**Background**

Our research group studies how cockroaches walk. We need a six-legged cockroach robot, driven by compressed air, on which to test posture and gait controllers. We will build it for our own experiments, one robot a year. It must copy the animal's leg plan: five powered joints in each front leg, four in each middle leg and three in each rear leg.

**Goals**

- Stand, do push-ups and walk in an alternating tripod gait, with one stride in about 2 s.
- Carry 13.6 kg slung from the body, both standing and in the tripod gait.
- Turn each powered hip joint through at least 25°, each coxa-femur joint 45° and each knee 65°.
- Let us reset the heading of each middle leg by hand between experiments, over at least 15°.
- Report the angle of every powered joint and the load on every foot.
- Lose all driving force when the emergency stop is pressed.
- Allow a joint sensor to be changed with hand tools while the leg stays on.

**Constraints**

- The body, without legs and tether, is at most 1 m long. The whole robot weighs at most 15 kg.
- The laboratory supplies filtered air at 0.69 MPa through one 12 mm hose, and 24 V DC at up to 95 W. Computers and supplies stay off the robot.
- It must survive a stumble that puts 1.5 times its own weight on one foot.
- It works indoors on a dry, clean floor.
- Bought parts and material should stay below $15,000. Workshop hours are not charged.
- A university metal workshop makes it. It has one machinist and three-axis machines, and there is no money for moulds or dies.

# The design

**What the legs must hold**

I budget 13.5 kg for the robot. With the payload that is 27.1 kg, or 266 N, and in the tripod gait three feet carry it. The stumble puts 1.5 × 13.5 × 9.81 = 199 N on one foot. The first case sizes the drives, the second the structure.

The leg plan gives 2 × (5 + 4 + 3) = 24 joints. The front hip turns about an upright axis (gamma), a lateral one (beta) and a lengthwise one (alpha). The middle hip has powered beta and alpha, and the rear hip has one axis, 45° from lateral. Each leg then has a coxa-femur joint (CF) and a knee (FT).

The backbone is a 25.4 mm square tube of 6063-T6 with a 3.2 mm wall, 728 mm long. With 266 N midway between front and rear hips 294 mm apart, it bends with 266 × 0.294 / 4 = 20 N m. Through the middle beam's bolt holes that makes about 13 MPa. Strength doesn't set the tube; room for bolts and hip beams does. A milled or welded frame would add work for nothing.

**Thirty-six cylinders round the joints**

A cylinder hung on a rear pivot needs no link, but it needs a bracket at its far end. At the middle hip the barrel ends 143 mm above the beta axis, some 45 mm above the middle of the spine, so that bracket would be a tower. I fix each cylinder by its threaded nose instead, and a short link joins rod to lever. The ports then stay still on their leg section. The price is side load, because the rod alone guides the link. I place each rod so that its link leans equally both ways. The worst is the front knee: 2.6 mm over a 20 mm link, about 1/8 of the thrust.

The stroke ends are the joint stops, so lever and stroke go together. Middle beta needs 2 × 60 × sin 15° = 31.1 mm from a 31.75 mm stroke. The rear knee needs 2 × 30 × sin 37.5° = 36.5 mm from 38.1 mm.

Push torque is pressure × area × lever. For middle beta one 27 mm cylinder gives 395 N × 60 mm = 23.7 N m, but only about 21 N m pulling at the end of its range, and I estimate a need of 21. Two 22.2 mm cylinders give 534 N and 32 N m, and the link runs between their rods. Twelve joints get such pairs and twelve get one cylinder.

These are my static estimates of the need on three legs, with the payload hung at the rear hips, against the pull at the end of the range, in N m:

- Front: gamma 0.5 of 7.4, beta 11 of 12.5, alpha 7 of 15.1, CF 15.3 of 13.5, FT 4.9 of 4.5.
- Middle: beta 21 of 28.2, alpha 21 of 30.2, CF 16 of 21.8, FT 5.8 of 8.1.
- Rear: hip 27 of 30.2, CF 7.5 of 15.9, FT 4 of 8.1.

The middle knee shares the rear knee's 27 mm cylinder, because a 22.2 mm one would pull only 5.5 N m at the end of its range, and the need is 5% more. It lies behind the femur, away from the front leg.

The front CF and the front knee exceed their end-of-range pull. They stay below their mid-range push of 17.4 and 6.9 N m. Both must go up one bore, to 22.2 and 19.1 mm, for about 18.8 and 6.4 N m. That thins the front femur's gusset and thickens the front legs, which share room with the middle ones, so clearances and mass have to be worked out again.

The front femur has no tube. Its two knee cylinders have a nose at each end and are the femur themselves, plugged into a milled block above and below. An 11 mm gusset in the 12.5 mm between the barrels braces the upper plate.

**Joints and sockets in a stumble**

Every hub is pressed on a hardened steel shaft that runs in two needle bearings in a fork. Hips and CF joints have 8 mm shafts with bearing centres 29.6 mm apart; the knees have 6.35 mm and 24.1 mm. Bronze washers take end load. On a clean indoor floor the joints can stay open and greased.

The rear tibia is 236 mm long, so a stumble can twist its femur with 199 × 0.236 = 47 N m. The femur ends in a 13 mm spigot, bonded into the knee fork and crossed by a 4 mm spring pin. At 5.6 kN a shear plane that pin holds 5.6 × 13 = 73 N m. A 3 mm pin, at 3.16 kN, would hold only 41 N m without the bond.

Most hip cylinders pull on plates beside their posts, with up to 790 N × 43.6 mm = 34 N m. A bonded, pinned collar alone could work loose under reversing load. So an M6 screw draws the post into its fork with about 13 kN and clamps the plate under a shoulder.

The middle legs' heading is set by turning the whole leg on its post in a slit clamp. A row of pin holes would give only steps.

The feet are lengths of clear PVC hose clamped on the tibiae, with springs inside the middle and rear ones. They fold and soften each step.

**One robot from bar and plate**

At one robot a year no pattern or die pays. The blocks, posts and tubes of hips and legs are milled or turned from 7075-T6, whose strength allows thin sockets and 6 mm levers. Blocks are shaped for three-axis work, with inside corners a cutter can leave and bearing seats reamed in line; slanted bores are made on an angle plate. Valve trays and board frame are laser-cut, bent 5052 sheet.

The cost limit decides the drive: catalogue cylinders in five bores (four once the front knee's goes up), ordered with longer rod threads, and on/off valves that are pulsed instead of servo valves. Each joint has one three-way valve for each direction, 48 in all, so the pressure on both sides of its pistons can be set.

**Forty-eight lines and one tether**

Valves off the robot would mean 48 hoses in the tether. I put them on the tail in six blocks of eight. Their 1.8 kg also draws the centre of mass back toward the strong rear legs. The 12 mm supply enters a drilled bar, 8 mm hoses feed the blocks, and 4 mm nylon lines arch forward to the cylinders; pairs share lines through tees. A board on the tail drives the coils and gathers the sensor leads, which are tied to every leg section they pass. Two ribbons go to the computers and the 24 V supply, and a clamp keeps their pull off the plugs.

**Building and reaching it**

Each leg is built from the foot inward. The rear and middle beams, tail and valves go on the spine first, then rear legs and middle legs. The front beam follows, because it would block the driver for the middle clamps. Then come the front legs, and after them the gamma cylinders, left before right. Each potentiometer comes off with its bracket by two screws and a plug.

**Against the brief**

- Leg plan: met, 24 powered joints.
- Standing and push-ups: to be tested. Six feet share the weight.
- Stride in 2 s: to be tested. The front CF moves 21° in a quarter stride, some 9 cm³ of air in 0.5 s, or 12.5 cm³ with the larger bore.
- Payload standing: to be tested; six feet share it. Payload in the tripod gait: missed. The front CF needs 13% and the front knee 9% more than their end-of-range pull, before seal friction. At the 15 kg limit the rear hip would need about 28.5 of its 30.2 N m and the front beta 11.6 of 12.5. Seal friction has to be worked into both before release, and their bores or levers must grow if it takes the 6 to 8% left.
- Ranges: met as drawn, hips 30 to 40° (25° asked), CF 50° (45°), knees 75° (65°). But front and middle legs share room, so the controller must keep them apart. At one extreme the left alpha cylinder passes a gamma cylinder by only about 1 mm. The wider hubs could close that gap, so it must be checked.
- Middle heading: met as drawn, 21°, with the front and middle legs lifted apart. Wider front hips may take some of that, and 15° must remain. It takes an angled key, because the front beam blocks a straight driver.
- Sensing: met for the angles, with 24 potentiometers. Foot loads are to be tested: each tibia has a strain gauge bridge, which must be calibrated against known loads.
- Emergency stop: met if the button, which is off the robot, cuts the 24 V. Valves without current vent. There are no brakes, so the robot sinks and, with its payload, can crush a hand under 27 kg. Slack lines from an overhead trolley to the spine must catch both a hand's height above the floor; the slack has to be tested.
- Sensor change: to be tested. The driver's way past cylinders and hoses must be proved at every joint.
- Body length: met, about 870 mm from gamma fittings to tether clamp, of the 1 m allowed.
- Mass: to be tested. I estimate 13.9 kg before hoses and leads, just over my budget, so the real loads are a little higher. The limit leaves 1.1 kg for hoses, leads, the larger front cylinders and the wider hubs.
- Air supply: met, one 12 mm hose.
- Power: to be tested. With every coil on, 48 × 1.9 W + 2.4 W = 94 W, which leaves only 1 W for losses. If the test shows more than 95 W, the controller must limit how many coils are on at once.
- Stumble: missed by my estimate, and still to be tested. I estimate that the 8 mm shaft seats stay closed up to 39 N m of tilt, so the 199 × 0.277 = 55 N m at a middle hip would open their edges. The knees' smaller seats are at greater risk. Hips, CF joints and knees need wider hubs that grip more of the shaft; the width has to be worked out, and the forks and the hip blocks round them grow with it. The stroke ends are in doubt too: 47 N m at a rear knee puts about 2 kN, and 33 N m at a middle knee about 1.5 kN, on a cylinder whose 17 bar rating is about 1 kN. Its maker must confirm those loads, or the knees need stops of their own.
- Indoor use: met with open joints.
- Workshop: met; no piece that we make needs a mould or die.
- Cost: not costed. Bought parts and material must be priced against the $15,000 before release. Catalogue cylinders, pulsed valves and the absence of tooling serve it.

**A body that drops and legs that give way**

The model that follows still has the smaller bores in the front legs, the narrow hubs and no catch lines. Bores, hubs and the knees' stroke ends hold up its release to the workshop, because they can change pieces to be cut, and so does the missing price. The lines must hang before the robot first stands.

design.py (build123d, millimetres) builds the pieces and their assembly, and ends with product, the parts list, where each made piece names the folder of its shop programs. Part 1 of 4:

FILE: design.py
"""Robot III, a pneumatic cockroach hexapod: 24 joints, 36 air cylinders, 48 valves on the tail."""
import math
from collections import namedtuple
from functools import cache

from build123d import *


# Body frame: x forward along the middle of the spine, y to the left, z up.
BODY_HEIGHT, BODY_PITCH, HEADING = 250, 6, -90  # the spine above the floor at x = 0, 8 less on folded feet; nose up; the robot faces -y
SPINE, SPINE_TAIL, SPINE_NOSE = 25.4, -453, 275  # 1 inch square tube
SPINE_WALL, SPINE_ACCESS = 3.2, 7.5  # the M4 heads pass through the top wall and bear on the bottom one
INSERT_W, INSERT_L, INSERT_CORNER = 18.7, 26, 1  # fills the spine under the bolts of each beam
UNDER = -SPINE / 2
FRONT_HIP, MIDDLE_HIP, REAR_HIP = (260, 75, -101), (115, 77, -98), (-34, 88, -106)  # where the hip axes meet
REAR_GAMMA = 45  # the rear beta axis is turned this far from the lateral
GIMBAL = 34  # from the middle of a beta fork out to the alpha axis
FRONT_LEAN = 17  # the front alpha cylinders lean forward so far at mid-range
GAMMA_RISE, GAMMA_STEP = 91, 24  # gamma fork above the hip; the lower gamma cylinder lies this far under the upper one
BEAM_W, BEAM_TOP, BEAM_BOTTOM, SADDLE_PLAY = 22, -7, -29, 0.1
BEAM_BOLT_X, BEAM_WINDOW, FRONT_BEAM_H = 5.5, 12, 26
CLAMP_LUG, CLAMP_SLIT, CLAMP_SCREW = 20, 2, 14  # the middle gamma clamps
MIDDLE_GAMMA = (-3.2, 17.9)  # how far a loosened middle leg turns before its cylinders meet the spine and the front hip
SETTING = {"middle": dict(beta=14, alpha=-19), "front": dict(gamma=0, beta=0, alpha=10, CF=15)}  # the legs are lifted apart so for that, in degrees from mid-range
POST_PROUD, POST_GROOVE, POST_SLOT = 3, 15.2, 1.1  # a middle post hangs on a DIN 471 circlip 16 x 1, and its plate bears under the beam
RING_T, RING_B, RING_LUG, RING_GAP, RING_HOLE = 1, 2.2, (3.4, 3.7), 3.3, 1.7
NOSE_BOLTS, NOSE_ARM = (-30, 8), 14  # from the front hips; depth of the arm

# In each joint a hardened shaft, pressed into the hub, runs in two full-complement needle bearings in the fork. The knees take a smaller size.
SHAFT_SLOT, SLOT_DEPTH, SHAFT_UNDER = 1.6, 2, 5.5  # the slotted end lies this far under the potentiometer
FLANGE_D, FLANGE_T, FLANGE_GAP, RELIEF = 14, 1.5, 0.3, (1, 0.2)  # the shaft's flange is caught between cheek and potentiometer bracket
CUP_WALL = 0.5
WASHER_T, WASHER_SUNK, END_PLAY = 1, 0.5, 0.1
PRESS, PLAY, LEAD = 0.02, 0.05, 0.4  # interference, running and socket play, lead-in chamfer
Needles = namedtuple("Needles", "name d w seat needle count grams")  # the seat is R7, as a drawn cup needs in light alloy
Brackets = namedtuple("Brackets", "high heel toe screw_x screw_l")


class Hinge(namedtuple("Hinge", "prefix shaft seat washer r hub_w fork_w throat root bearing bracket")):
    """A size of joint. The hub's seat is up to 0.04 tight on the h6 shaft (0.03 in a knee); throat and root are the two faces of the fork's floor."""

    @property
    def gap(self):
        return self.hub_w + 2 * (WASHER_T - WASHER_SUNK + END_PLAY)

    @property
    def flange_z(self):
        return self.fork_w / 2 + FLANGE_GAP

    @property
    def shaft_top(self):
        return self.fork_w / 2 + self.bracket.high - SHAFT_UNDER

    @property
    def screws(self):
        return [(self.bracket.screw_x, side * BRACKET_SCREW_Y) for side in (-1, 1)]

    def named(self, piece):
        return (self.prefix + piece).capitalize()


HINGE = Hinge("", 8, 7.96, 14, 10, 20, 38, 24, 30, Needles("HN0808", 12, 8, 11.97, 1.5, 19, (1.49, 1.22)), Brackets(9.5, 8, 18.5, 14, 16))
KNEE_HINGE = Hinge("knee ", 6.35, 6.32, 14, 8.5, 16, 31, 17.5, 22, Needles("B-44", 11.11, 6.35, 11.08, 1.88, 13, (1.1, 1.3)), Brackets(13.5, 7.5, 14.5, 11, 20))
HINGES = (HINGE, KNEE_HINGE)
HUB_R, HUB_W, FORK_W, FORK_GAP, FORK_THROAT, FORK_ROOT = HINGE.r, HINGE.hub_w, HINGE.fork_w, HINGE.gap, HINGE.throat, HINGE.root
WEB, FORK_SOCKET, FORK_LEAD = 12, 22, 1  # the thickness of the arms and webs on a hub
FORK_END = FORK_ROOT + FORK_SOCKET
TUBE_D, SOCKET, BOSS, BOSS_CORNER, BOSS_ROOT = 16, 16, 20, 3.5, 4
KNEE_END, KNEE_SOCKET, SPIGOT_D, KNEE_BEVEL = 40, 14, 13, 5  # a knee fork's round boss is flush with the femur, whose end is turned down into it
KNEE_FORK_ROOT, SPIGOT_PIN_D = 24, 4  # the back of that fork's floor, and the spring pin through its boss: both carry the femur's torsion
LEG_WALL = 3.5  # of the 16 mm tubes
PIN_D, PIN_IN, FORK_PIN_IN = 3, 7, 5  # spring pins cross each socket this far from its mouth

# A hip or coxa plate is clamped between its fork and a shoulder on the post. An M6 screw of class 12.9, at 13 N m, draws the post in with 13 kN.
DRAW_D, DRAW_L, DRAW_GAP, DRAW_THREAD, DRAW_SPARE = 6, 16, 0.5, 11, 1.5  # the screw, the air under the post
SHOULDER_D, SHOULDER_T, SHOULDER_SEAT, COXA_BORE = 20, 2.5, (20.5, 3), 10  # the shoulder lies sunk in the plate
TUBE_SEAT = FORK_ROOT + DRAW_GAP  # where a tube ends in a fork
BLEND, WIDE_BLEND = 4.5, 6.5  # inside corners that the 8 and 12 mm cutters leave
TAP_DRILL = {3: 2.5, 4: 3.3, 5: 4.2, 6: 5}
CLEAR = {2.5: 2.7, 3: 3.4, 4: 4.5, 4.83: 5.1, 5: 5.5, 6: 6.6, 6.35: 6.6, 7.94: 8.2, 11.11: 11.3, 15.88: 16}

# Potentiometer on its bracket, in line with the shaft. It is turned to mid-track in a plain hole, and locked by its nut.
POT_D, POT_H, POT_BUSH, POT_BUSH_L, POT_SHAFT, POT_BLADE = 16, 10, 6, 5, 3, 1.5
POT_PITCH, POT_HOLE, POT_NUT = 0.75, 6.1, (8, 2)  # M6 x 0.75 panel nut: across flats, height
BRACKET_T, BRACKET_R, BRACKET_SCREW_Y = 2.5, 8, 5.5
BRACKET_LEDGE, BRACKET_LIP = 5.5, 1.5  # the ledge lies over the shaft's flange; two lips straddle the cheek
JACK_L, JACK_H, JACK_PITCH, JACK_WALL, JACK_DEPTH, PLUG_OUT = 5, 3.7, 1.5, 0.5, 3.5, 2  # keyed JST ZH sockets on the sensors
POT_JACK = (POT_D / 2 + JACK_DEPTH + JACK_WALL, 0, 6)  # the mouth of a potentiometer's socket

# Transmission: a link joins the lever on the hub to a dowel that crosses the rod's own thread, so that the link is long and the rod's overhang short.
# Between a pair of rods the link has a tongue; round a single rod it is forked.
LINK_W, LINK_R, LINK_PIN = 12, 4.5, 4
LINK_SLOT, LINK_WEB = 12, 3.5  # the depth of the lever's slot, half the link at most, and the metal behind it
LINKS = {20: "Short link", 28: "Link", 43: "Long link"}
FORKED_LINKS = {28: "Forked link", 35: "Long forked link"}
LINK_CHEEK, LINK_CROTCH, LINK_FLARE, CROTCH_R = 4, 11, (10, 3), 3.2  # a forked link's cheeks, from their dowels to the crotch
PIN_PLAY, PIN_HEAD, PIN_TAIL = 0.03, (6.5, 1), 1  # the link's pins slide in, and an E-clip keeps each
CLIP_GROOVE, CLIP_D, CLIP_T, CLIP_MOUTH = 3.2, 7, 0.6, 2.7  # DIN 6799
BUSH_SEAT, BUSH_LEAD, BUSH_PLAY = 5.5, 0.3, 0.04  # H7, for a PTFE-lined bush 4 x 5.5 to ISO 3547 in every eye
TONGUE, TONGUE_PLAY, LEVER_TIP = 6, 0.8, 5  # the play takes up what the cross pins leave of twist between fork and plate
EYE_T, EYE_W, EYE_WALL = 8, 21, 3  # a rod eye or crosshead along the rod; a rod eye along its dowels; metal round the rod
CROSSHEAD_WINDOW, CROSSHEAD_BLEND = 13, 2.2  # for the link's tongue
DOWEL_SEAT, DOWEL_IN, SHORT_DOWEL, LONG_DOWEL = 3.97, 6, 10, 20  # hardened dowels 4 h6, the shaft that the bushes ask for: two in a rod eye, one in a crosshead
PLATE_T, COLLAR_R, PLATE_R, LOBE_R, PLATE_WINDOW = 8, 10.5, 12, 12, 10
KNEE_COLLAR, KNEE_COLLAR_R, KNEE_LOBE_R = 16, 10, 11  # a knee plate's 13 N m are borne by its bonded collar
KNEE_RISE = 20  # the middle and rear knee cylinders lie this far above their femurs

# Inch round-body cylinders. The nose goes through a plain hole, the port is turned as drawn, and a nut locks it.
# The rod's thread goes through its eye or crosshead, and two jam nuts clamp that where the stroke is centred.
AIR_BAR = 6.9
Threads = namedtuple("Threads", "name d pitch")
UNF_10, UNF_1_4, UNF_5_16 = Threads("10-32", 4.83, 0.794), Threads("1/4-28", 6.35, 0.907), Threads("5/16-24", 7.94, 1.058)
UNF_7_16, UNF_5_8, NPT_1_8 = Threads("7/16-20", 11.11, 1.27), Threads("5/8-18", 15.88, 1.411), Threads("1/8 NPT", 10.29, 0.941)
NOSE_NUTS = {UNF_7_16: ("Small nose nut", 14.3, 2.4), UNF_5_8: ("Nose nut", 19, 4)}  # across flats, height
JAM_NUTS = {UNF_10: ("Small jam nut", 9.5, 3.2), UNF_1_4: ("Jam nut", 11.1, 4), UNF_5_16: ("Large jam nut", 12.7, 4.8)}
# dead: length of the body less the stroke; head: of each end; extra: rod ordered beyond the usual
Cylinders = namedtuple("Cylinders", "stroke bore outside dead head nose nose_l rod port extra", defaults=[0])
BORES = {  # 9/16, 5/8, 3/4, 7/8 and 1-1/16 inch; the rods are ordered with a longer thread, for two nuts
    14: (14.3, 16, 36, 12, UNF_7_16, 11, UNF_10, UNF_10),
    16: (15.9, 17.5, 46, 15, UNF_7_16, 11, UNF_10, UNF_10),
    19: (19.1, 20.6, 42, 15, UNF_5_8, 12.7, UNF_1_4, NPT_1_8, 3.5),
    22: (22.2, 24, 42, 15, UNF_5_8, 12.7, UNF_1_4, NPT_1_8),
    27: (27, 28.5, 44, 15, UNF_5_8, 12.7, UNF_5_16, NPT_1_8),
}
STROKES = {19: 19.05, 32: 31.75, 38: 38.1, 44: 44.45, 57: 57.15}  # 3/4 to 2-1/4 inch; their ends are the joints' stops
CYLINDERS = {f"Cylinder {bore}x{stroke}": Cylinders(STROKES[stroke], *BORES[bore]) for bore, strokes in {14: [57], 16: [32], 19: [38], 22: [32, 44], 27: [32, 38, 44]}.items() for stroke in strokes}
CYLINDERS["Cylinder 27x19"] = Cylinders(STROKES[19], *BORES[27], extra=3.2)
TWIN, COXA_TWIN = 30, 48  # between the cylinders of a pair; on a coxa they stand wide apart
ROD_EYES = {UNF_10: "Small rod eye", UNF_5_16: "Rod eye"}
CROSSHEADS = {(UNF_10, TWIN): "Small crosshead", (UNF_1_4, TWIN): "Crosshead", (UNF_1_4, COXA_TWIN): "Coxa crosshead", (UNF_5_16, TWIN): "Hip crosshead"}
ROD_TIP, ROD_ADJUST, ROD_FLATS, PORT_DEPTH = 0.5, 1, (3.2, 0.5), 4  # thread before and behind the nuts; length and depth of the spanner flats
ROD_OUT = ROD_ADJUST + ROD_FLATS[0] + 0.5  # from the rear nut to the nose with the rod right in: thread and flats never enter the guide
STAINLESS, LIGHT_ALLOY, BRONZE = 7.9e-3, 2.7e-3, 8.8e-3  # g a cubic millimetre


def eye_length(size):
    return EYE_T / 2 + JAM_NUTS[size.rod][2]


def stud(size):
    """How much of a rod's thread lies in and before its nuts."""
    return 2 * eye_length(size) + ROD_TIP


class Drive(namedtuple("Drive", "cylinder twin lever link swing back", defaults=[False])):
    """A joint's cylinder, the pitch of its pair (0 for one), its lever arm, its link and its range. back: the rods pass the lever, and the link runs back to it."""

    @property
    def size(self):
        return CYLINDERS[self.cylinder]

    @property
    def eye(self):  # from the link's dowel to the back of the rear jam nut
        return eye_length(self.size)

    @property
    def offset(self):  # of the rod from the joint's axis: the link leans as far one way at mid-range as the other way at the ends
        return round(self.lever * (1 + cos(self.swing / 2)) / 2, 1)

    @property
    def reach(self):  # from the joint's axis to the cylinder's shoulder
        return round((-self.link if self.back else self.link) + self.eye + self.size.stroke / 2 + ROD_OUT + self.size.extra + self.size.nose_l)

    @property
    def rods(self):
        return (-self.twin / 2, self.twin / 2) if self.twin else (0,)

    def pins(self, angle):
        """The link's two ends, with the lever at this angle from mid-range."""
        x, y = -self.lever * sin(angle), self.lever * cos(angle)
        run = math.sqrt(self.link**2 - (self.offset - y) ** 2)
        return (x, y), (x - run if self.back else x + run, self.offset)


FRONT_GAMMA = Drive("Cylinder 14x57", 0, 82, 28, 40)  # its cylinders lie ahead of the alpha cylinders' sweep
FRONT_BETA = Drive("Cylinder 27x19", 0, 36, 28, 30)
FRONT_ALPHA = Drive("Cylinder 27x32", 0, 45, 28, 40)
FRONT_CF = Drive("Cylinder 19x38", COXA_TWIN, 44, 20, 50, back=True)
FRONT_FT = Drive("Cylinder 16x32", TWIN, 25, 20, 75)  # double-end mount: a second nose at the rear
MIDDLE_BETA = Drive("Cylinder 22x32", TWIN, 60, 28, 30)
HIP_TWIN = Drive("Cylinder 27x32", TWIN, 45, 28, 40)  # middle alpha and rear beta
MIDDLE_CF = Drive("Cylinder 22x44", COXA_TWIN, 50, 43, 50)  # on the outer side of the coxa
REAR_CF = Drive("Cylinder 27x44", 0, 50, 35, 50)
MIDDLE_FT = REAR_FT = Drive("Cylinder 27x38", 0, 30, 35, 75)
GAMMA_ELBOW, ELBOW_R, GAMMA_RISER = 69, 6, (18, 28)  # a gamma lever hooks round its rod's end; the left one is cranked between these distances from the beta cylinder
GAMMA_COLLAR = 2 * (FRONT_BETA.reach - PLATE_T / 2 - FORK_END)  # it stands out equally on both sides of the lever
ARM_IN, ARM_OUT, ARM_END, ARM_R, ARM_PLAY, LEVER_THIN = 14, 23, 26, 3.2, 2.5, 18  # the arms of a beta carrier round the fork's cheek
FRONT_ARM_TOP, MIDDLE_ARM_TOP = 0, 4  # how far those arms reach above the beta axis

# Legs. drop: hip to the bend of the coxa; skew: that bend; swing: of the coxa toward the hip lever; twist: of the CF axis about the coxa;
# fold: between coxa and femur at mid-range; aside: of the femur from the CF axis; knee: between tibia and its lever.
Legs = namedtuple("Legs", "drop skew swing coxa twist fold femur aside knee tibia tibia_d")
FRONT = Legs(0, 0, 11, 111, -105, 80, 118, 0, 42, 68, 10)
MIDDLE = Legs(68, 60, 16, 57, 0, 87, 155, 21, 0, 165, 13)
REAR = Legs(28, 54, 52, 102, -123, 73, 124, 0, 0, 236, 16)
HUB_NECK = 12  # from a hub's axis to its boss
HEAD_SEAT = 2  # from the bend of a rear coxa to its tube
HEAD_BOSS = (MIDDLE.coxa - FORK_END, 20)  # a middle coxa runs through its head, which is clamped between fork and plate: behind and before the bend
WING_FLARE, WING_GAP = 30, COXA_TWIN - 2 * LOBE_R  # the slope of the outer edges of a front coxa fork's wings, and the room between the wings
KNEE_NECK, KNEE_POST, KNEE_MOUTH, FRONT_KNEE_BOSS = 9.5, 20, 21, 14  # from a knee's axis to its round boss, to the post of a raised lever, and to the boss's end
THIGH_R, THIGH_WEB = 9.5, 11  # the rim of the front femur's blocks round its cylinders' noses, and their webs between the barrels
TIBIA_WALL, ANKLE_D, ANKLE_L = 2, 13, 20
SEAT_CUT = 0.5  # a tibia is turned at least this much smaller for its socket
GAUGE_L, GAUGE_T, GAUGE_TIE = 12, 0.4, 3  # strain gauges, and their leads' ties before them
GAUGE_AT = {"front": 33, "middle": 42, "rear": 42}  # from the knee's axis
Feet = namedtuple("Feet", "bore outside radius bend toe")
FEET = {"Front foot": Feet(9.5, 14, 30, 46, 34), "Middle foot": Feet(12.7, 18, 30, 42, 46), "Rear foot": Feet(12.7, 18, 40, 28, 55)}  # 3/8 and 1/2 inch hose, stretched over the tibia
FOOT_GRIP, SPRING_D, SPRING_WIRE, SPRING_PITCH = 14, 13, 1.2, 5
BAND_W, BAND_T = 8, 0.6

# The stance, in degrees from mid-range. Each knee is then bent until its foot lies on the floor.
STANCE = {
    "right front": dict(gamma=1, beta=0, alpha=9, cf=-3, roll=0),
    "left front": dict(gamma=-13, beta=-2, alpha=-7, cf=-3, roll=-43),
    "right middle": dict(beta=4, alpha=-3, cf=-12, roll=-14),
    "left middle": dict(beta=4, alpha=-11, cf=-3, roll=-14),
    "rear": dict(beta=-4, cf=20, roll=-12),
}

# The tripod gait, in degrees from mid-range: each leg lifts, reaches, carries and pushes.
AXES = {"front": ("gamma", "beta", "alpha", "CF", "FT"), "middle": ("beta", "alpha", "CF", "FT"), "rear": ("beta", "CF", "FT")}
GAIT = {
    "right front": [(1, 4, 6, 7, 4), (-3, -8, 3, -14, 13), (0, 3, 5, -2, 9), (7, 12, 13, 10, 3)],
    "left front": [(-6, 2, 5, 10, -8), (-9, -9, 4, -8, -2), (-7, 3, 7, 7, -9), (-2, 13, 13, 19, -14)],
    "middle": [(0, -6, -12, -20), (5, -1, -17, -19), (1, -2, -8, -13), (-2, -3, 1, -6)],
    "rear": [(-8, 14, -15), (-3.5, 23.5, -22.5), (-5.5, 9.5, -11), (-7, -2, -0.5)],
}
TRIPOD, STRIDES = ("right front", "left middle", "right rear"), 3
PAYLOAD = 13.6  # kg, hung on cords round the spine, before and behind the rear hips

# Tail.
VALVE_X, VALVE_Y, VALVE_Z, VALVE_TILT = (-212, -290, -368), 43, -25, 45
VALVE_W, VALVE_FLANGE, VALVE_BODY, VALVE_PLUG = 55, 7, 22, 4
VALVE_SCREW, OUTLET_RING, OUTLET_D, OUTLET_H = 21, 18, 9, 9
SHEET, SHEET_R = 4, 4
TRAY_W, TRAY_TAB, TRAY_TAB_W, TRAY_BOLT_Y, TRAY_INLET = 140, 18, 28, 5.5, 20  # valve trays
BAR, BAR_L, BAR_X, BAR_BOLT_X, BAR_THREAD, BAR_SPARE, GALLERY = 25.4, 190, -440, 8.5, 8.5, 2, 8.8  # air distributor
BAR_PORTS, BAR_INLET = (28, 52, 76), -40  # three outlets a side underneath, the inlet at the back
G18, G18_PITCH, G18_DEPTH = 9.73, 0.907, 8  # G1/8 ports, ISO 228
G38, G38_PITCH, G38_DEPTH, G38_CORE = 16.66, 1.337, 10, 15.25  # the G3/8 inlet, ISO 228
BOARD_W, BOARD_H, BOARD_T, BOARD_R, BOARD_CROWN, BOARD_LEAN = 72, 72, 1.6, 2, 18, 15  # the crown is the radius of the top corners
FRAME_FOOT, FRAME_RISE, FRAME_WINDOW = 50, 43, 11  # the board's frame: its foot, from the bend to the board's middle, the height of a ribbon plug's window
GRIP_Y, GRIP_W, GRIP_T, GRIP_SCREW, GRIP_SPACER = 2, 14, 6, 30, 7  # the tether's clamp on the back of the frame: its bar, screws and spacers
GRIP_PAD = (43, 6, 40)  # solid rubber: length, thickness, Shore A; the ribbons squeeze it 1 mm
BOARD_HOLE, BOARD_SCREWS, STANDOFF = 3.2, [(32, -32), (19, 30)], 10  # on each side
PLUG_ROWS, VALVE_PLUG_X, SENSOR_PLUG_X = (21, 8.5, -4), 26, 8.5  # a row of plugs serves a pair of valve blocks and a pair of legs
RIBBONS = {"J14": (40, -20), "J13": (34, -30)}  # the sensors' and the valves' ribbon: cores, and the height of the header on the board's back
HEADER_PITCH, HEADER_H, PLUG_H = 2.54, 15, 8  # IDC headers to IEC 60603-13
RIBBON_PITCH, RIBBON_T = 1.27, 1  # flat cable, AWG 28
HOSE_D, FEED_D, SUPPLY_D, LEAD_D, TRUNK_D = 4, 8, 12, 1.2, 3
PUSH_INS = {FEED_D: (G18, G18_PITCH, 6, 6, 14, 17), SUPPLY_D: (G38, G38_PITCH, 7.5, 10, 21, 22)}  # thread, pitch, its length, bore, hexagon, height
LOOM_D = 3 * LEAD_D  # a leg's sensor leads, in a ring
TIES = {-385: 3, -150: 3, -10: 2, 165: 1}  # cable ties round the spine, and how many looms a side each holds
TIE_W, TIE_T, TIE_HEAD, TIE_LANE, TIE_ROOM = 2.5, 1, (4.7, 5, 3.6), 10, 3.8
LEG_TIE, THIGH_TIE = 43.5, 30  # a tie on each fork's boss, from its axis, and on a front femur's barrel, from its shoulder
BARB_Z, BARB_L, BARB_TOP = 7.5, 9.5, 12  # height and reach of an elbow's or tee's barbs; height of a straight one
RUN_TOP = BARB_Z + BARB_L

UP = (Align.CENTER, Align.CENTER, Align.MIN)
DOWN = (Align.CENTER, Align.CENTER, Align.MAX)
X, Y, Z = Vector(1, 0, 0), Vector(0, 1, 0), Vector(0, 0, 1)


def sin(angle):
    return math.sin(math.radians(angle))


def cos(angle):
    return math.cos(math.radians(angle))


def frame(origin, x, y):
    return Location(Plane(origin, x_dir=x, z_dir=Vector(x).cross(Vector(y))))


ALONG_X = frame((0, 0, 0), Y, Z)  # lays a tube, plate or cylinder along a joint's x


# Features that many pieces share.


def hole(at, out, d, depth, lead=0, far_lead=0):
    """A hole into the face that looks toward out, with lead-in chamfers."""
    mouth = Plane(at, z_dir=out)
    with Locations(mouth):
        Cylinder(d / 2, depth, align=DOWN, mode=Mode.SUBTRACT)
        if lead:
            Cone(d / 2, d / 2 + lead, lead, align=DOWN, mode=Mode.SUBTRACT)
    if far_lead:
        with Locations(mouth.offset(-depth)):
            Cone(d / 2 + far_lead, d / 2, far_lead, align=UP, mode=Mode.SUBTRACT)


def drilled(at, out, d, depth):
    """A blind hole that ends in the drill's point."""
    hole(at, out, d, depth)
    with Locations(Plane(at, z_dir=out).offset(-depth)):
        Cone(0, d / 2, d / 2 * cos(70) / sin(70), align=DOWN, mode=Mode.SUBTRACT)


def blind_thread(at, out, d, depth, under):
    """A tapped hole, and the tap drill's hole under it."""
    hole(at, out, d, depth)
    drilled(at, out, TAP_DRILL[d], depth + under)


def belt(a, ra, b, rb):
    """The outline round two circles."""
    a, b = Vector(a), Vector(b)
    way, lean = (b - a).normalized(), math.degrees(math.acos((ra - rb) / (b - a).length))
    left, right = way.rotate(Axis.Z, lean), way.rotate(Axis.Z, -lean)
    with BuildSketch() as outline:
        with BuildLine():
            Line(a + left * ra, b + left * rb)
            ThreePointArc(b + left * rb, b + way * rb, b + right * rb)
            Line(b + right * rb, a + right * ra)
            ThreePointArc(a + right * ra, a - way * ra, a + left * ra)
        make_face()
    return upright(outline.sketch)


def upright(sketch):
    face = sketch.faces()[0]
    return face if face.normal_at().Z > 0 else -face


def blended(*faces, radius=BLEND):
    """The faces as one, with the inside corners rounded."""
    with BuildSketch() as outline:
        add(list(faces))
        offset(amount=radius)
        offset(amount=-radius)
    return upright(outline.sketch)


def tongue(radius, length):
    """Round about the origin, straight from there to x = length."""
    side = math.copysign(radius, length)
    with BuildSketch() as outline:
        with BuildLine():
            Polyline((0, -radius), (length, -radius), (length, radius), (0, radius))
            ThreePointArc((0, radius), (-side, 0), (0, -radius))
        make_face()
    return upright(outline.sketch)


def octagon(across):
    with BuildSketch() as outline:
        Rectangle(across, across)
        chamfer(outline.vertices(), min(BOSS_CORNER, (across - WEB - 1) / 2))
    return upright(outline.sketch)


def tangent(point, turn):
    """Where a line from the point touches a hub."""
    return point.normalized().rotate(Axis.Z, turn * math.degrees(math.acos(HUB_R / point.length))) * HUB_R


def lever(length, angle):
    return belt((0, 0), HUB_R, (length * cos(angle), length * sin(angle)), LEVER_TIP)


def bush_seat(x, y, z=0, far_lead=BUSH_LEAD):
    hole((x, y, z + TONGUE / 2), Z, BUSH_SEAT, TONGUE, BUSH_LEAD, far_lead)


def hub_holes(lever_length=0, angle=0, size=HINGE, rise=0):
    """The shaft's seat, the thrust washers' recesses and the seat of the lever's bush."""
    hole((0, 0, size.hub_w / 2 - WASHER_SUNK), Z, size.seat, size.hub_w - 2 * WASHER_SUNK, LEAD, LEAD)
    for side in (1, -1):
        hole((0, 0, side * size.hub_w / 2), Z * side, size.washer + 2 * PLAY, WASHER_SUNK)
    if lever_length:
        bush_seat(lever_length * cos(angle), lever_length * sin(angle), rise)


def socket(mouth, out, across, d=TUBE_D, boss=BOSS, deep=SOCKET, pin_in=PIN_IN, pin_d=PIN_D):
    """The socket for a tube, and the hole for its spring pin."""
    hole(mouth, out, d + PLAY, deep, LEAD)
    hole(Vector(mouth) - out * pin_in + across * (boss / 2), across, pin_d, boss)


def fork_body(at):
    extrude(at * tongue(HUB_R, FORK_ROOT), FORK_W / 2, both=True)
    extrude(at * Pos(FORK_ROOT) * ALONG_X * octagon(BOSS), FORK_END - FORK_ROOT)


def fork_holes(at, pot_sides=(1, -1), size=HINGE):
    """Bearing seats in line through both cheeks, and threads for the potentiometer's bracket."""
    at = Plane(at)
    hole(at.from_local_coords((0, 0, size.fork_w / 2)), at.z_dir, size.bearing.seat, size.fork_w, LEAD, LEAD)
    for side in pot_sides:
        for x, y in size.screws:
            hole(at.from_local_coords((x, y, side * size.fork_w / 2)), at.z_dir * side, 2.5, (size.fork_w - size.gap) / 2)


def fork_mouth(at, size=HINGE):
    """The chamfers that lead a hub and its washers in between the cheeks."""
    half = [(FORK_LEAD - size.r, size.gap / 2), (-FORK_LEAD - size.r, size.gap / 2 + 2 * FORK_LEAD)]
    with BuildSketch(Plane.XZ) as wedge:
        Polygon(*half, *[(x, -z) for x, z in half[::-1]], align=None)
    extrude(at * wedge.sketch, 2 * size.r, both=True, mode=Mode.SUBTRACT)


def knee_cheeks(root):
    """The fork of a knee, bevelled behind its floor."""
    size = KNEE_HINGE
    cheeks = extrude(tongue(size.r, root), size.fork_w / 2, both=True)
    chamfer(cheeks.edges().filter_by(Axis.Y).group_by(Axis.X)[-1], KNEE_BEVEL)
    fork_mouth(Location(), size)
    with Locations((size.throat, 0)):
        Box(2 * size.throat, 2 * size.r, size.gap, align=(Align.MAX, Align.CENTER, Align.CENTER), mode=Mode.SUBTRACT)
    fork_holes(Location(), size=size)


def fork_slot(at):
    fork_mouth(at)
    with Locations(at * Pos(FORK_THROAT)):
        Box(FORK_THROAT + HUB_R + 1, 2 * GIMBAL - HUB_W - 2 * ARM_R, FORK_GAP, align=(Align.MAX, Align.CENTER, Align.CENTER), mode=Mode.SUBTRACT)
    at = Plane(at)
    mouth = at.from_local_coords((FORK_END, 0, 0))
    socket(mouth, at.x_dir, at.z_dir, deep=FORK_SOCKET, pin_in=FORK_PIN_IN)
    hole(mouth, at.x_dir, CLEAR[DRAW_D], FORK_END - FORK_THROAT)


# Joint pieces.


@cache
def make_fork():
    with BuildPart() as fork:
        fork_body(Location())
        fork_slot(Location())
        fork_holes(Location())
    return fork.part


@cache
def make_knee_fork():
    with BuildPart() as fork:
        knee_cheeks(KNEE_FORK_ROOT)
        with BuildSketch(Plane.YZ.offset(KNEE_FORK_ROOT)):
            Circle(TUBE_D / 2)
        extrude(amount=KNEE_END - KNEE_FORK_ROOT)
        socket((KNEE_END, 0, 0), X, Z, SPIGOT_D, TUBE_D, KNEE_SOCKET + DRAW_GAP, pin_d=SPIGOT_PIN_D)
    return fork.part


LEDGE_H = FLANGE_T + 2 * FLANGE_GAP


@cache
def make_joint_shaft(size):
    with BuildPart() as shaft:
        with Locations((0, 0, -size.fork_w / 2)):
            Cylinder(size.shaft / 2, size.fork_w / 2 + size.shaft_top, align=UP)
        chamfer(shaft.edges().filter_by(GeomType.CIRCLE), LEAD)
        with BuildSketch(Plane.XY.offset(size.flange_z)):  # the grinding wheel runs out here
            Circle(size.shaft / 2)
            Circle(size.shaft / 2 - RELIEF[1], mode=Mode.SUBTRACT)
        extrude(amount=-RELIEF[0], mode=Mode.SUBTRACT)
        with Locations((0, 0, size.flange_z)):
            Cylinder(FLANGE_D / 2, FLANGE_T, align=UP)
        with Locations((0, 0, size.shaft_top)):
            Box(FLANGE_D, SHAFT_SLOT, SLOT_DEPTH, align=DOWN, mode=Mode.SUBTRACT)  # drives the potentiometer
    return shaft.part


@cache
def make_pot_bracket(size):
    inner, (high, heel, toe, _, _) = size.r + PLAY, size.bracket
    with BuildPart() as bracket:
        with BuildSketch(mode=Mode.PRIVATE) as foot:
            with Locations(((heel + toe) / 2, 0)):
                Rectangle(toe - heel, 2 * (size.r + BRACKET_LIP))
        extrude(Pos(0, 0, -BRACKET_LIP) * blended(tongue(BRACKET_R, toe), upright(foot.sketch)), BRACKET_LIP + high)
        for x, half, z in ((toe, inner, 0), (heel, toe, LEDGE_H), (BRACKET_LEDGE, toe, high - BRACKET_T)):  # between the lips, over the flange, over the nut
            with Locations((x, 0, z)):
                Box(2 * toe, 2 * half, high, align=(Align.MAX, Align.CENTER, Align.MAX), mode=Mode.SUBTRACT)
        hole((0, 0, high), Z, POT_HOLE, BRACKET_T)
        for x, y in size.screws:
            hole((x, y, high), Z, CLEAR[2.5], high)
    return bracket.part


def slot_depth(long):
    return min(LINK_SLOT, long / 2)


def lever_slot(long):
    """The end of a link that takes the lever's tip, and its pin."""
    with Locations((slot_depth(long), 0)):
        Box(2 * LINK_SLOT, 2 * LINK_R, TONGUE + TONGUE_PLAY, align=(Align.MAX, Align.CENTER, Align.CENTER), mode=Mode.SUBTRACT)
    hole((0, 0, LINK_W / 2), Z, LINK_PIN, LINK_W, BUSH_LEAD, BUSH_LEAD)


@cache
def make_link(long):
    with BuildPart() as link:
        extrude(belt((0, 0), LINK_R, (long, 0), LINK_R), LINK_W / 2, both=True)
        with Locations(*[(slot_depth(long) + LINK_WEB + long / 2, 0, side * (LINK_W + TONGUE) / 4) for side in (1, -1)]):
            Box(long, 2 * LINK_R, (LINK_W - TONGUE) / 2, mode=Mode.SUBTRACT)
        lever_slot(long)
        bush_seat(long, 0)
    return link.part


LINK_GAP = EYE_W + TONGUE_PLAY  # between the cheeks of a forked link
LINK_SPAN = LINK_GAP + 2 * LINK_CHEEK


@cache
def make_forked_link(long):
    crotch = long - LINK_CROTCH
    half = [(-LINK_R, LINK_W / 2), (crotch - LINK_FLARE[0], LINK_W / 2), (crotch - LINK_FLARE[1], LINK_SPAN / 2), (long + LINK_R, LINK_SPAN / 2)]
    with BuildPart() as link:
        with BuildSketch(Plane.XZ) as plan:
            Polygon(*[(x, -z) for x, z in half], *half[::-1], align=None)
            fillet(plan.vertices().filter_by_position(Axis.X, 0, crotch), BLEND)
            with Locations((crotch, 0)):
                RectangleRounded(long, LINK_GAP, CROTCH_R, align=(Align.MIN, Align.CENTER), mode=Mode.SUBTRACT)
        extrude(amount=LINK_R, both=True)
        extrude(belt((0, 0), LINK_R, (long, 0), LINK_R), LINK_SPAN, both=True, mode=Mode.INTERSECT)
        lever_slot(long)
        hole((long, 0, LINK_SPAN / 2), Z, BUSH_SEAT, LINK_SPAN, BUSH_LEAD, BUSH_LEAD)
    return link.part


def eye_radius(rod):
    return round(rod.d / 2 + EYE_WALL, 1)


@cache
def make_rod_eye(rod):
    """A block on the rod's thread, with a dowel to each side for the forked link."""
    with BuildPart() as rod_eye:
        with BuildSketch(Plane.YZ):
            RectangleRounded(2 * eye_radius(rod), EYE_W, 1)
            Circle(CLEAR[rod.d] / 2, mode=Mode.SUBTRACT)  # for 10-32 or 5/16-24
        extrude(amount=EYE_T / 2, both=True)
        hole((0, 0, EYE_W / 2), Z, DOWEL_SEAT, EYE_W, BUSH_LEAD, BUSH_LEAD)
    return rod_eye.part


def dowel_seat(twin):
    """How far to each side a crosshead is reamed."""
    return TWIN / 2 if twin == TWIN else LONG_DOWEL / 2


@cache
def make_crosshead(rod, twin):
    """The dowel is pressed in through one end."""
    r, end, seat = eye_radius(rod), twin / 2, dowel_seat(twin)
    with BuildPart() as crosshead:
        with BuildSketch(Plane.YZ):
            add([belt((0, 0), CROSSHEAD_WINDOW / 2 + EYE_WALL, (0, side * end), r) for side in (1, -1)])
            RectangleRounded(CROSSHEAD_WINDOW, TONGUE + TONGUE_PLAY, CROSSHEAD_BLEND, mode=Mode.SUBTRACT)
            with GridLocations(0, twin, 1, 2):
                Circle(CLEAR[rod.d] / 2, mode=Mode.SUBTRACT)  # for 10-32, 1/4-28 or 5/16-24
        extrude(amount=EYE_T / 2, both=True)
        hole((0, 0, seat), Z, DOWEL_SEAT, 2 * seat)
        for side in (1,) if twin == TWIN else (1, -1):
            drilled((0, 0, side * (end + r)), Z * side, CLEAR[LINK_PIN], end + r - seat)
    return crosshead.part


def collar(drive):
    """How far a plate's collar stands out toward the fork."""
    return drive.reach - PLATE_T - FORK_END - sum(HEAD_BOSS) * (drive is MIDDLE_CF)


def shoulder(drive):
    """From a joint's axis to the shoulder that clamps its plate."""
    return FORK_END + GAMMA_COLLAR if drive is FRONT_BETA else drive.reach - SHOULDER_SEAT[1]


@cache
def make_plate(drive):
    """Holds one or two cylinders beside a tube."""
    e, long, sunk = drive.offset, collar(drive), SHOULDER_SEAT[1]
    with BuildPart() as plate:
        if drive.twin:
            outline = blended(tongue(PLATE_R, e), belt((e, drive.rods[0]), LOBE_R, (e, drive.rods[1]), LOBE_R), radius=2 * BLEND)
        else:
            outline = belt((0, 0), PLATE_R, (e, 0), LOBE_R)
        extrude(outline, PLATE_T)
        Cylinder(COLLAR_R, long, align=DOWN)
        hole((0, 0, PLATE_T), Z, *SHOULDER_SEAT)
        hole((0, 0, PLATE_T - sunk), Z, TUBE_D + PLAY, PLATE_T - sunk + long, LEAD, LEAD)
        hole((0, COLLAR_R, -long / 2), Y, PIN_D, 2 * COLLAR_R)
        for y in drive.rods:
            hole((e, y, PLATE_T), Z, CLEAR[drive.size.nose.d], PLATE_T)  # for the 5/8-18 nose
        if e > 4 * PLATE_WINDOW:
            hole((e / 2, 0, PLATE_T), Z, PLATE_WINDOW, PLATE_T)
    return plate.part


def make_middle_beta_plate():
    return make_plate(MIDDLE_BETA)


def make_hip_twin_plate():
    return make_plate(HIP_TWIN)


def make_front_alpha_plate():
    return make_plate(FRONT_ALPHA)


def make_middle_coxa_plate():
    return make_plate(MIDDLE_CF)


def make_rear_coxa_plate():
    return make_plate(REAR_CF)


@cache
def make_knee_plate():
    """Holds a knee cylinder behind and above the femur; turned end for end on the left legs."""
    nose = (REAR_FT.offset, KNEE_RISE)
    with BuildPart() as plate:
        extrude(belt((0, 0), KNEE_COLLAR_R, nose, KNEE_LOBE_R), PLATE_T / 2, both=True)
        Cylinder(KNEE_COLLAR_R, KNEE_COLLAR)
        hole((0, 0, KNEE_COLLAR / 2), Z, TUBE_D + PLAY, KNEE_COLLAR, LEAD, LEAD)
        hole((0, -KNEE_COLLAR_R, 0), -Y, PIN_D, 3 * KNEE_COLLAR_R)
        hole((*nose, PLATE_T / 2), Z, CLEAR[REAR_FT.size.nose.d], PLATE_T)  # for the 5/8-18 nose
    return plate.part


# Hips.


@cache
def make_gamma_yoke():
    with BuildPart() as yoke:
        extrude(belt((0, 0), HUB_R, (GIMBAL, 0), PLATE_R), HUB_W / 2, both=True)
        hub_holes()
        hole((GIMBAL, 0, HUB_W / 2), Z, TUBE_D + PLAY, HUB_W, LEAD, LEAD)
        hole((GIMBAL, PLATE_R + 1, 0), Y, PIN_D, 2 * PLATE_R + 2)
    return yoke.part


GAMMA_ARM = Pos(FRONT_BETA.offset) * Rot(0, 0, math.degrees(math.atan2(GIMBAL, GAMMA_ELBOW - FRONT_BETA.offset)))  # on a gamma lever, from the beta cylinder toward the elbow


@cache
def make_gamma_lever(crank):
    """Holds a front beta cylinder and goes on to the gamma link. The left one is cranked down to the lower gamma cylinder."""
    nose, elbow, tip, wide = (FRONT_BETA.offset, 0), (GAMMA_ELBOW, GIMBAL), (FRONT_GAMMA.lever, GIMBAL), 2 * FRONT_GAMMA.lever
    outline = blended(belt((0, 0), PLATE_R, nose, LOBE_R), belt(nose, ELBOW_R, elbow, ELBOW_R), belt(elbow, ELBOW_R - 0.5, tip, LEVER_TIP), radius=WIDE_BLEND)
    with BuildPart() as plate:
        extrude(Pos(0, 0, PLATE_T / 2) * outline, -max(PLATE_T, (PLATE_T + TONGUE) / 2 + crank))
        with Locations(GAMMA_ARM * (Pos(GAMMA_RISER[0], 0, -PLATE_T / 2) if crank else Pos(GAMMA_RISER[1], 0, -TONGUE / 2))):
            Box(wide, wide, wide, align=(Align.MAX if crank else Align.MIN, Align.CENTER, Align.MAX), mode=Mode.SUBTRACT)
        with Locations(GAMMA_ARM * Pos(GAMMA_RISER[1], 0, TONGUE / 2 - crank)):
            Box(wide, wide, wide, align=(Align.MIN, Align.CENTER, Align.MIN), mode=Mode.SUBTRACT)
        Cylinder(COLLAR_R, GAMMA_COLLAR)
        hole((0, 0, GAMMA_COLLAR / 2), Z, TUBE_D + PLAY, GAMMA_COLLAR, LEAD, LEAD)
        hole((0, PLATE_R + 1, 0), Y, PIN_D, 2 * PLATE_R + 2)
        hole((*nose, PLATE_T / 2), Z, CLEAR[FRONT_BETA.size.nose.d], PLATE_T)  # for the 5/8-18 nose
        bush_seat(*tip, -crank)
    return plate.part


def alpha_fork(out):
    """Where the alpha fork lies in a carrier; out is the side of the beta hub."""
    return frame((0, 0, out * GIMBAL), X, Z * out)


@cache
def make_carrier(drive, lean, out, arm_top):
    """Beta hub and lever, two arms round the beta fork's outer cheek, and the alpha fork."""
    angle, window = 90 - lean, (FORK_W - HUB_W) / 2 + ARM_PLAY
    with BuildPart() as carrier:
        with BuildSketch(Plane.YZ.offset(-HUB_R)):
            with Locations((0, out * (ARM_END + HUB_W / 2) / 2)):
                Rectangle(2 * ARM_OUT, ARM_END - HUB_W / 2)
            with Locations((0, out * (ARM_END + GIMBAL) / 2)):
                Rectangle(FORK_W, GIMBAL - ARM_END)
            with Locations((0, out * (HUB_W + window) / 2)):
                RectangleRounded(2 * ARM_IN, window, ARM_R, mode=Mode.SUBTRACT)
        extrude(amount=HUB_R + arm_top)
        with BuildSketch(mode=Mode.PRIVATE) as bar:
            with Locations(((arm_top - HUB_R) / 2, 0)):
                Rectangle(HUB_R + arm_top, 2 * ARM_OUT)
        extrude(Pos(0, 0, -out * WEB / 2) * blended(upright(bar.sketch), lever(drive.lever, angle), radius=WIDE_BLEND), (WEB + HUB_W) / 2, dir=Z * out)
        with Locations(Plane((0, 0, -out * WEB / 2), z_dir=-Z * out)):  # only the hub has its full width on the inner side, where the coxa's cylinders pass
            Cylinder(HUB_R - 0.5, (HUB_W - WEB) / 2, align=UP)
        for side in (1, -1):
            with Locations(Rot(0, 0, angle) * Pos(drive.lever, 0, side * (HUB_W + TONGUE) / 4)):
                Box(2 * min(LEVER_THIN, drive.lever - ARM_OUT - 1), 2 * HUB_R, (HUB_W - TONGUE) / 2, mode=Mode.SUBTRACT)
        fork_body(alpha_fork(out))
        fork_slot(alpha_fork(out))
        fork_holes(alpha_fork(out), (1,))
        hub_holes(drive.lever, angle)
    return carrier.part


def make_right_front_carrier():
    return make_carrier(FRONT_BETA, FRONT_LEAN, -1, FRONT_ARM_TOP)


def make_left_front_carrier():
    return mirror(make_right_front_carrier(), Plane.XY)


def make_right_middle_carrier():
    return make_carrier(MIDDLE_BETA, 0, 1, MIDDLE_ARM_TOP)


def make_left_middle_carrier():
    return mirror(make_right_middle_carrier(), Plane.XY)


# Legs. A hub's limb runs toward -x, and its lever stands at an angle from that, toward +y.


@cache
def make_hub(lever_length, between, aside=0):
    neck, boss = HUB_NECK, BOSS
    with BuildPart() as hub:
        with BuildSketch(mode=Mode.PRIVATE) as stem:
            upper, lower = Vector(-neck, boss / 2 - aside), Vector(-neck, -boss / 2 - aside)
            with BuildLine():
                Polyline(tangent(upper, -1), upper, lower, tangent(lower, 1))
                ThreePointArc(tangent(lower, 1), (HUB_R, 0), tangent(upper, -1))
            make_face()
        with BuildSketch(mode=Mode.PRIVATE) as plan:
            with Locations((-neck, -aside)):
                Rectangle(SOCKET + 2, boss, align=(Align.MAX, Align.CENTER))
        body = blended(upright(stem.sketch), upright(plan.sketch))
        extrude(body, HUB_W / 2, both=True)
        split(bisect_by=Plane.YZ.offset(-neck - BOSS_ROOT))
        extrude(Pos(-neck, -aside) * ALONG_X * octagon(boss), -SOCKET - 2)
        extrude(blended(body, belt((0, 0), HUB_R - 1, (-lever_length * cos(between), lever_length * sin(between)), LEVER_TIP)), TONGUE / 2, both=True)
        hub_holes(lever_length, 180 - between)
        socket((-neck - SOCKET - 2, -aside, 0), -X, Z)
    return hub.part


def make_front_coxa_head():
    return make_hub(FRONT_ALPHA.lever, 90 - FRONT.swing)


def make_middle_femur_root():
    return make_hub(MIDDLE_CF.lever, MIDDLE.fold - 90, MIDDLE.aside)


def make_rear_femur_root():
    return make_hub(REAR_CF.lever, 270 - REAR.fold)


@cache
def make_front_coxa_fork():
    """The front CF fork. A wing on each cheek holds a cylinder, and the femur's lever swings between them."""
    drive, inner = FRONT_CF, WING_GAP / 2
    with BuildPart() as fork:
        fork_body(Location())
        with BuildSketch(Plane.YZ.offset(drive.reach)) as wings:
            with BuildLine():
                lobe = Vector(drive.offset, drive.twin / 2)
                Polyline(lobe + Vector(-sin(WING_FLARE), cos(WING_FLARE)) * LOBE_R, (HUB_R, FORK_W / 2), (HUB_R, inner), lobe - Y * LOBE_R)
                ThreePointArc(lobe - Y * LOBE_R, lobe + X * LOBE_R, lobe + Vector(-sin(WING_FLARE), cos(WING_FLARE)) * LOBE_R)
            make_face()
            mirror(about=Plane.XZ)
        extrude(wings.sketch, PLATE_T, dir=-X)
        fork_slot(Location())
        fork_holes(Location())
        for z in drive.rods:
            hole((drive.reach, drive.offset, z), X, CLEAR[drive.size.nose.d], PLATE_T)  # for the 5/8-18 nose
    return fork.part


def tibia_seat(d):
    return min(d - SEAT_CUT, SPIGOT_D)


def knee_boss(leg):
    return FRONT_KNEE_BOSS if leg is FRONT else TUBE_D


@cache
def make_front_knee():
    """A short hub with a round socket for the tibia."""
    size, arm = KNEE_HINGE, FRONT_FT.lever
    with BuildPart() as knee:
        extrude(tongue(size.r, -KNEE_NECK), size.hub_w / 2, both=True)
        with BuildSketch(Plane.YZ.offset(-KNEE_NECK)):
            Circle(FRONT_KNEE_BOSS / 2)
        extrude(amount=KNEE_NECK - KNEE_MOUTH)
        web = blended(Pos(0, FRONT_KNEE_BOSS / 2 - LEVER_TIP) * tongue(LEVER_TIP, -KNEE_MOUTH), belt((0, 0), size.r - 1.5, (-arm * cos(FRONT.knee), arm * sin(FRONT.knee)), LEVER_TIP))
        extrude(web, TONGUE / 2, both=True)
        hub_holes(arm, 180 - FRONT.knee, size)
        socket((-KNEE_MOUTH, 0, 0), -X, Z, tibia_seat(FRONT.tibia_d), FRONT_KNEE_BOSS, KNEE_SOCKET)
    return knee.part

@cache
def make_raised_knee(leg):
    """A short hub with a round socket for the tibia. Its lever stands on a post on the socket's flat top."""
    size, arm, r = KNEE_HINGE, REAR_FT.lever, TUBE_D / 2
    slope = 2 * math.degrees(math.atan2(LEVER_TIP, r))
    with BuildPart() as knee:
        extrude(tongue(size.r, -KNEE_NECK), size.hub_w / 2, both=True)
        with BuildSketch(Plane.YZ.offset(-KNEE_NECK)):
            with BuildLine():
                left, right = ((side * r * sin(slope), r * cos(slope)) for side in (-1, 1))
                Polyline(right, (LEVER_TIP, r), (-LEVER_TIP, r), left)
                ThreePointArc(left, (0, -r), right)
            make_face()
        extrude(amount=KNEE_MOUTH - KNEE_NECK, dir=-X)
        extrude(Pos(0, 0, r) * belt((-KNEE_POST, 0), LEVER_TIP, (-arm, 0), LEVER_TIP), KNEE_RISE + TONGUE / 2 - r)
        with Locations((-KNEE_MOUTH, 0, KNEE_RISE - TONGUE / 2)):
            Box(arm, TUBE_D, KNEE_RISE, align=(Align.MAX, Align.CENTER, Align.MAX), mode=Mode.SUBTRACT)
        hub_holes(arm, 180, size, KNEE_RISE)
        socket((-KNEE_MOUTH, 0, 0), -X, Y, tibia_seat(leg.tibia_d), TUBE_D, KNEE_SOCKET)
    return knee.part


def make_middle_knee():
    return make_raised_knee(MIDDLE)


def make_rear_knee():
    return make_raised_knee(REAR)


def coxa_way(leg):
    """From the bend of a coxa along its tube, in its head."""
    return Vector(-cos(leg.skew), 0, -sin(leg.skew))


@cache
def make_coxa_head(leg):
    """A hip hub whose stem drops to the slanting coxa, which ends in its socket (rear) or runs through it (middle)."""
    bend, way, up = Vector(-leg.drop, 0, 0), coxa_way(leg), Vector(sin(leg.skew), 0, -cos(leg.skew))
    mouth, side_way = bend + way * (HEAD_BOSS[0] if leg is MIDDLE else HEAD_SEAT + SOCKET), up * (BOSS / 2)
    flank = (HUB_W / 2 - BOSS / 2 * cos(leg.skew)) / sin(leg.skew)
    if leg is MIDDLE:
        far = bend - way * HEAD_BOSS[1]
        foot = [far + up * ((HUB_W / 2 - far.Z) / up.Z), far - side_way, mouth - side_way, mouth + up * ((-HUB_W / 2 - mouth.Z) / up.Z)]
    else:
        foot = [bend - side_way - way * flank, mouth - side_way, mouth + side_way, bend + side_way + way * flank]
    hollow = foot[0] if leg is MIDDLE else foot[3]
    with BuildPart() as head:
        with BuildSketch(Plane.XZ) as side:
            Polygon((0, -HUB_W / 2), *[(c.X, c.Z) for c in foot[::-1]], (0, HUB_W / 2), align=None)
            fillet(side.vertices().sort_by_distance((hollow.X, hollow.Z, 0))[0], BLEND)
        extrude(amount=HUB_R, both=True)
        Cylinder(HUB_R, HUB_W)
        between = 90 - leg.swing
        extrude(blended(tongue(HUB_R, foot[0].X - BLEND), belt((0, 0), HUB_R - 1, (-HIP_TWIN.lever * cos(between), HIP_TWIN.lever * sin(between)), LEVER_TIP)), TONGUE / 2, both=True)
        hub_holes(HIP_TWIN.lever, 180 - between)
        if leg is MIDDLE:
            hole(mouth, way, TUBE_D + PLAY, sum(HEAD_BOSS), LEAD, LEAD)
            hole(mouth - way * PIN_IN + Y * HUB_R, Y, PIN_D, 2 * HUB_R)
        else:
            socket(mouth, way, Y)
    return head.part


def make_right_middle_coxa_head():
    return make_coxa_head(MIDDLE)


def make_left_middle_coxa_head():
    return mirror(make_coxa_head(MIDDLE), Plane.XY)


def make_right_rear_coxa_head():
    return make_coxa_head(REAR)


def make_left_rear_coxa_head():
    return mirror(make_coxa_head(REAR), Plane.XY)


def length(cylinder):
    return CYLINDERS[cylinder].stroke + CYLINDERS[cylinder].dead


THIGH_DROP = FRONT_FT.offset  # the front femur's cylinders lie this far under its two axes
THIGH_SEAT = FRONT_FT.reach + length(FRONT_FT.cylinder) - FRONT.femur  # where the femur cylinders end behind the CF axis


def thigh_plate(x):
    """Takes the noses of the front femur's two cylinders, and ends at this x."""
    with BuildSketch(Plane.YZ.offset(x)) as plate:
        with Locations((THIGH_DROP, 0)):
            SlotCenterToCenter(TWIN, 2 * THIGH_R, rotation=90)
    extrude(plate.sketch, -PLATE_T)
    for z in FRONT_FT.rods:
        hole((x, THIGH_DROP, z), X, CLEAR[FRONT_FT.size.nose.d], PLATE_T)  # for the 7/16-20 nose


@cache
def make_upper_femur_block():
    """The front CF hub and lever; the rear noses of the femur's two cylinders plug into it."""
    angle, back, rim = FRONT.fold - 90, THIGH_SEAT + PLATE_T, Vector(THIGH_SEAT, THIGH_DROP + THIGH_R)
    with BuildPart() as block:
        with BuildSketch(mode=Mode.PRIVATE) as web:
            add(tongue(HUB_R, back))
            with Locations((THIGH_SEAT, 0)):
                Rectangle(PLATE_T, THIGH_DROP, align=(Align.MIN, Align.MIN))
            Polygon((THIGH_SEAT, 0), rim, tangent(rim, 1), align=None)  # a gusset between the barrels braces the plate against the hub
        extrude(web.sketch, THIGH_WEB / 2, both=True)
        Cylinder(HUB_R, HUB_W)
        extrude(blended(tongue(HUB_R, back), belt((0, 0), HUB_R - 2, (FRONT_CF.lever * cos(angle), FRONT_CF.lever * sin(angle)), LEVER_TIP)), TONGUE / 2, both=True)
        thigh_plate(back)
        hub_holes(FRONT_CF.lever, angle)
    return block.part


@cache
def make_lower_femur_block():
    """The front FT fork, with a slim neck between the rods to the plate that the femur's cylinders plug into."""
    face, root, r = FRONT_FT.reach, KNEE_HINGE.root, KNEE_HINGE.r
    with BuildPart() as block:
        knee_cheeks(root)
        with BuildSketch() as neck:
            Polygon((root, -r), (face, r / 2), (face, THIGH_DROP), (face - PLATE_T, THIGH_DROP), (face - PLATE_T, r), (root, r), align=None)
            fillet(neck.vertices().sort_by_distance((face - PLATE_T, r, 0))[0], BLEND)
        extrude(amount=THIGH_WEB / 2, both=True)
        thigh_plate(face)
    return block.part


# Tubes: from where to where along the joint's x, and each cross hole's place and angle.
FORK_PIN = (FORK_END - FORK_PIN_IN, 0)
KNEE_PIN, TIBIA_PIN = (KNEE_END - PIN_IN, 0), (KNEE_MOUTH - PIN_IN, 0)
BEAM_MIDDLE = (BEAM_TOP + BEAM_BOTTOM) / 2


def plate_pin(drive):
    return (drive.reach - PLATE_T / 2 if drive in (FRONT_BETA, MIDDLE_FT, REAR_FT) else drive.reach - PLATE_T - collar(drive) / 2, 0)


def socketed(start, end, *pins, angle=0):
    """A tube whose far end lies in a hub's socket."""
    return (start, end, [*pins, (end - SOCKET + PIN_IN, angle)])


TUBES = {
    "Short post": (TUBE_SEAT, shoulder(HIP_TWIN) + SHOULDER_T, [FORK_PIN, plate_pin(HIP_TWIN)]),
    "Front alpha post": (TUBE_SEAT, shoulder(FRONT_ALPHA) + SHOULDER_T, [FORK_PIN, plate_pin(FRONT_ALPHA)]),
    "Gamma post": (TUBE_SEAT, FORK_END + BEAM_W, [FORK_PIN, (FORK_END + BEAM_W / 2, 0)]),
    "Front post": (TUBE_SEAT, GAMMA_RISE + HUB_W / 2, [FORK_PIN, plate_pin(FRONT_BETA), (GAMMA_RISE, 90)]),
    "Middle post": (TUBE_SEAT, BEAM_TOP - MIDDLE_HIP[2] + POST_PROUD, [FORK_PIN, plate_pin(MIDDLE_BETA)]),
    "Rear post": (TUBE_SEAT, BEAM_TOP - REAR_HIP[2], [FORK_PIN, plate_pin(HIP_TWIN), (BEAM_MIDDLE - REAR_HIP[2], 0)]),
    "Right front coxa": socketed(TUBE_SEAT, FRONT.coxa - HUB_NECK - 2, FORK_PIN, angle=-FRONT.twist),
    "Left front coxa": socketed(TUBE_SEAT, FRONT.coxa - HUB_NECK - 2, FORK_PIN, angle=FRONT.twist),
    "Middle coxa": (TUBE_SEAT, shoulder(MIDDLE_CF) + SHOULDER_T, [FORK_PIN, plate_pin(MIDDLE_CF), (FORK_END + PIN_IN, 90)]),
    "Right rear coxa": socketed(TUBE_SEAT, REAR.coxa - HEAD_SEAT, FORK_PIN, plate_pin(REAR_CF), angle=90 - REAR.twist),
    "Left rear coxa": socketed(TUBE_SEAT, REAR.coxa - HEAD_SEAT, FORK_PIN, plate_pin(REAR_CF), angle=90 + REAR.twist),
    "Middle femur": socketed(KNEE_END - KNEE_SOCKET, MIDDLE.femur - HUB_NECK - 2, KNEE_PIN, plate_pin(MIDDLE_FT)),
    "Rear femur": socketed(KNEE_END - KNEE_SOCKET, REAR.femur - HUB_NECK - 2, KNEE_PIN, plate_pin(REAR_FT)),
    "Front tibia": (KNEE_MOUTH - KNEE_SOCKET, FRONT.tibia, [TIBIA_PIN]),
    "Middle tibia": (KNEE_MOUTH - KNEE_SOCKET, MIDDLE.tibia, [TIBIA_PIN]),
    "Rear tibia": (KNEE_MOUTH - KNEE_SOCKET, REAR.tibia, [TIBIA_PIN]),
}
SHOULDERS = {  # the drive whose plate each post or coxa clamps
    "Short post": HIP_TWIN, "Front alpha post": FRONT_ALPHA, "Front post": FRONT_BETA, "Middle post": MIDDLE_BETA, "Rear post": HIP_TWIN,
    "Middle coxa": MIDDLE_CF, "Right rear coxa": REAR_CF, "Left rear coxa": REAR_CF,
}
SECTIONS = {"Front tibia": (FRONT.tibia_d, TIBIA_WALL), "Middle tibia": (MIDDLE.tibia_d, TIBIA_WALL), "Rear tibia": (REAR.tibia_d, LEG_WALL)}


def section(name):
    """Diameter and wall. Posts, and coxae with a shoulder, are turned from bar."""
    return SECTIONS.get(name, (TUBE_D, LEG_WALL if name.endswith(("femur", "front coxa")) else 0))


def cross_holes(name):
    """The middle, direction and diameter of each."""
    start, _, pins = TUBES[name]
    return [(Vector(0, 0, x - start), Y.rotate(Axis.Z, angle), SPIGOT_PIN_D if name.endswith("femur") and x < KNEE_END else PIN_D) for x, angle in pins]


@cache
def make_tube(name):
    (start, end, _), (d, wall) = TUBES[name], section(name)
    with BuildPart() as tube:
        if name in SECTIONS:  # a tibia is turned down for its socket, the rear one also for its foot
            ankle = ANKLE_L * (d > ANKLE_D)
            Cylinder(tibia_seat(d) / 2, KNEE_SOCKET + DRAW_GAP, align=UP)
            with Locations((0, 0, KNEE_SOCKET + DRAW_GAP)):
                Cylinder(d / 2, end - KNEE_MOUTH - DRAW_GAP - ankle, align=UP)
                Cylinder(min(d, ANKLE_D) / 2, end - KNEE_MOUTH - DRAW_GAP, align=UP)
        elif name.endswith("femur"):
            Cylinder(SPIGOT_D / 2, KNEE_SOCKET, align=UP)
            with Locations((0, 0, KNEE_SOCKET)):
                Cylinder(d / 2, end - KNEE_END, align=UP)
        else:
            Cylinder(d / 2, end - start, align=UP)
        ends = tube.edges().filter_by(GeomType.CIRCLE).sort_by(Axis.Z)
        chamfer([ends[0], ends[-1]], LEAD)
        if wall:
            Cylinder(d / 2 - wall, end - start, align=UP, mode=Mode.SUBTRACT)
        if name in SHOULDERS:
            with Locations((0, 0, shoulder(SHOULDERS[name]) - start)):
                Cylinder(SHOULDER_D / 2, SHOULDER_T, align=UP)
            blind_thread((0, 0, 0), -Z, DRAW_D, DRAW_THREAD, DRAW_SPARE)
        if name.endswith("rear coxa"):  # drilled hollow as far as the fork
            drilled((0, 0, end - start), Z, COXA_BORE, end - FORK_END)
        if name == "Middle post":
            with BuildSketch(Plane.XY.offset(end - start - POST_PROUD)):
                Circle(d / 2)
                Circle(POST_GROOVE / 2, mode=Mode.SUBTRACT)
            extrude(amount=POST_SLOT, mode=Mode.SUBTRACT)
        for middle, way, pin_d in cross_holes(name):
            hole(middle + way * (d / 2), way, pin_d, d)
    return tube.part


# Body. These pieces are drawn about x = 0 of the body frame, except the spine and the board's frame.
FRONT_BEAM_X = FRONT_HIP[0] - FORK_END - BEAM_W / 2
GAMMA_Z = FRONT_HIP[2] + GAMMA_RISE
GAMMA_LEVER_Z = FRONT_HIP[2] + FRONT_BETA.reach - PLATE_T / 2
MIDDLE_POST_Y = MIDDLE_HIP[1] - GIMBAL
VALVE_H = 2 * VALVE_FLANGE + VALVE_BODY
VALVE_SEAT = Pos(0, 0, VALVE_Z) * Rot(0, VALVE_TILT, 0) * Pos(0, 0, -VALVE_H / 2)  # the top of a tray, under the middle of the spine
TRAY_FOLD = VALVE_SEAT.position.X - (UNDER - VALVE_SEAT.position.Z) * cos(VALVE_TILT) / sin(VALVE_TILT)  # where its top meets the spine
TRAY_BOLT_X = round(TRAY_FOLD - TRAY_TAB / 2 - 2)
SPINE_HOLES = [
    *[(x + side * BEAM_BOLT_X, 0, 5) for x in (FRONT_BEAM_X, MIDDLE_HIP[0], REAR_HIP[0]) for side in (-1, 1)],
    *[(FRONT_HIP[0] + x, 0, 4) for x in NOSE_BOLTS],
    *[(x + TRAY_BOLT_X, side * TRAY_BOLT_Y, 4) for x in VALVE_X for side in (-1, 1)],
    *[(BAR_X + side * BAR_BOLT_X, 0, 4) for side in (-1, 1)],
]
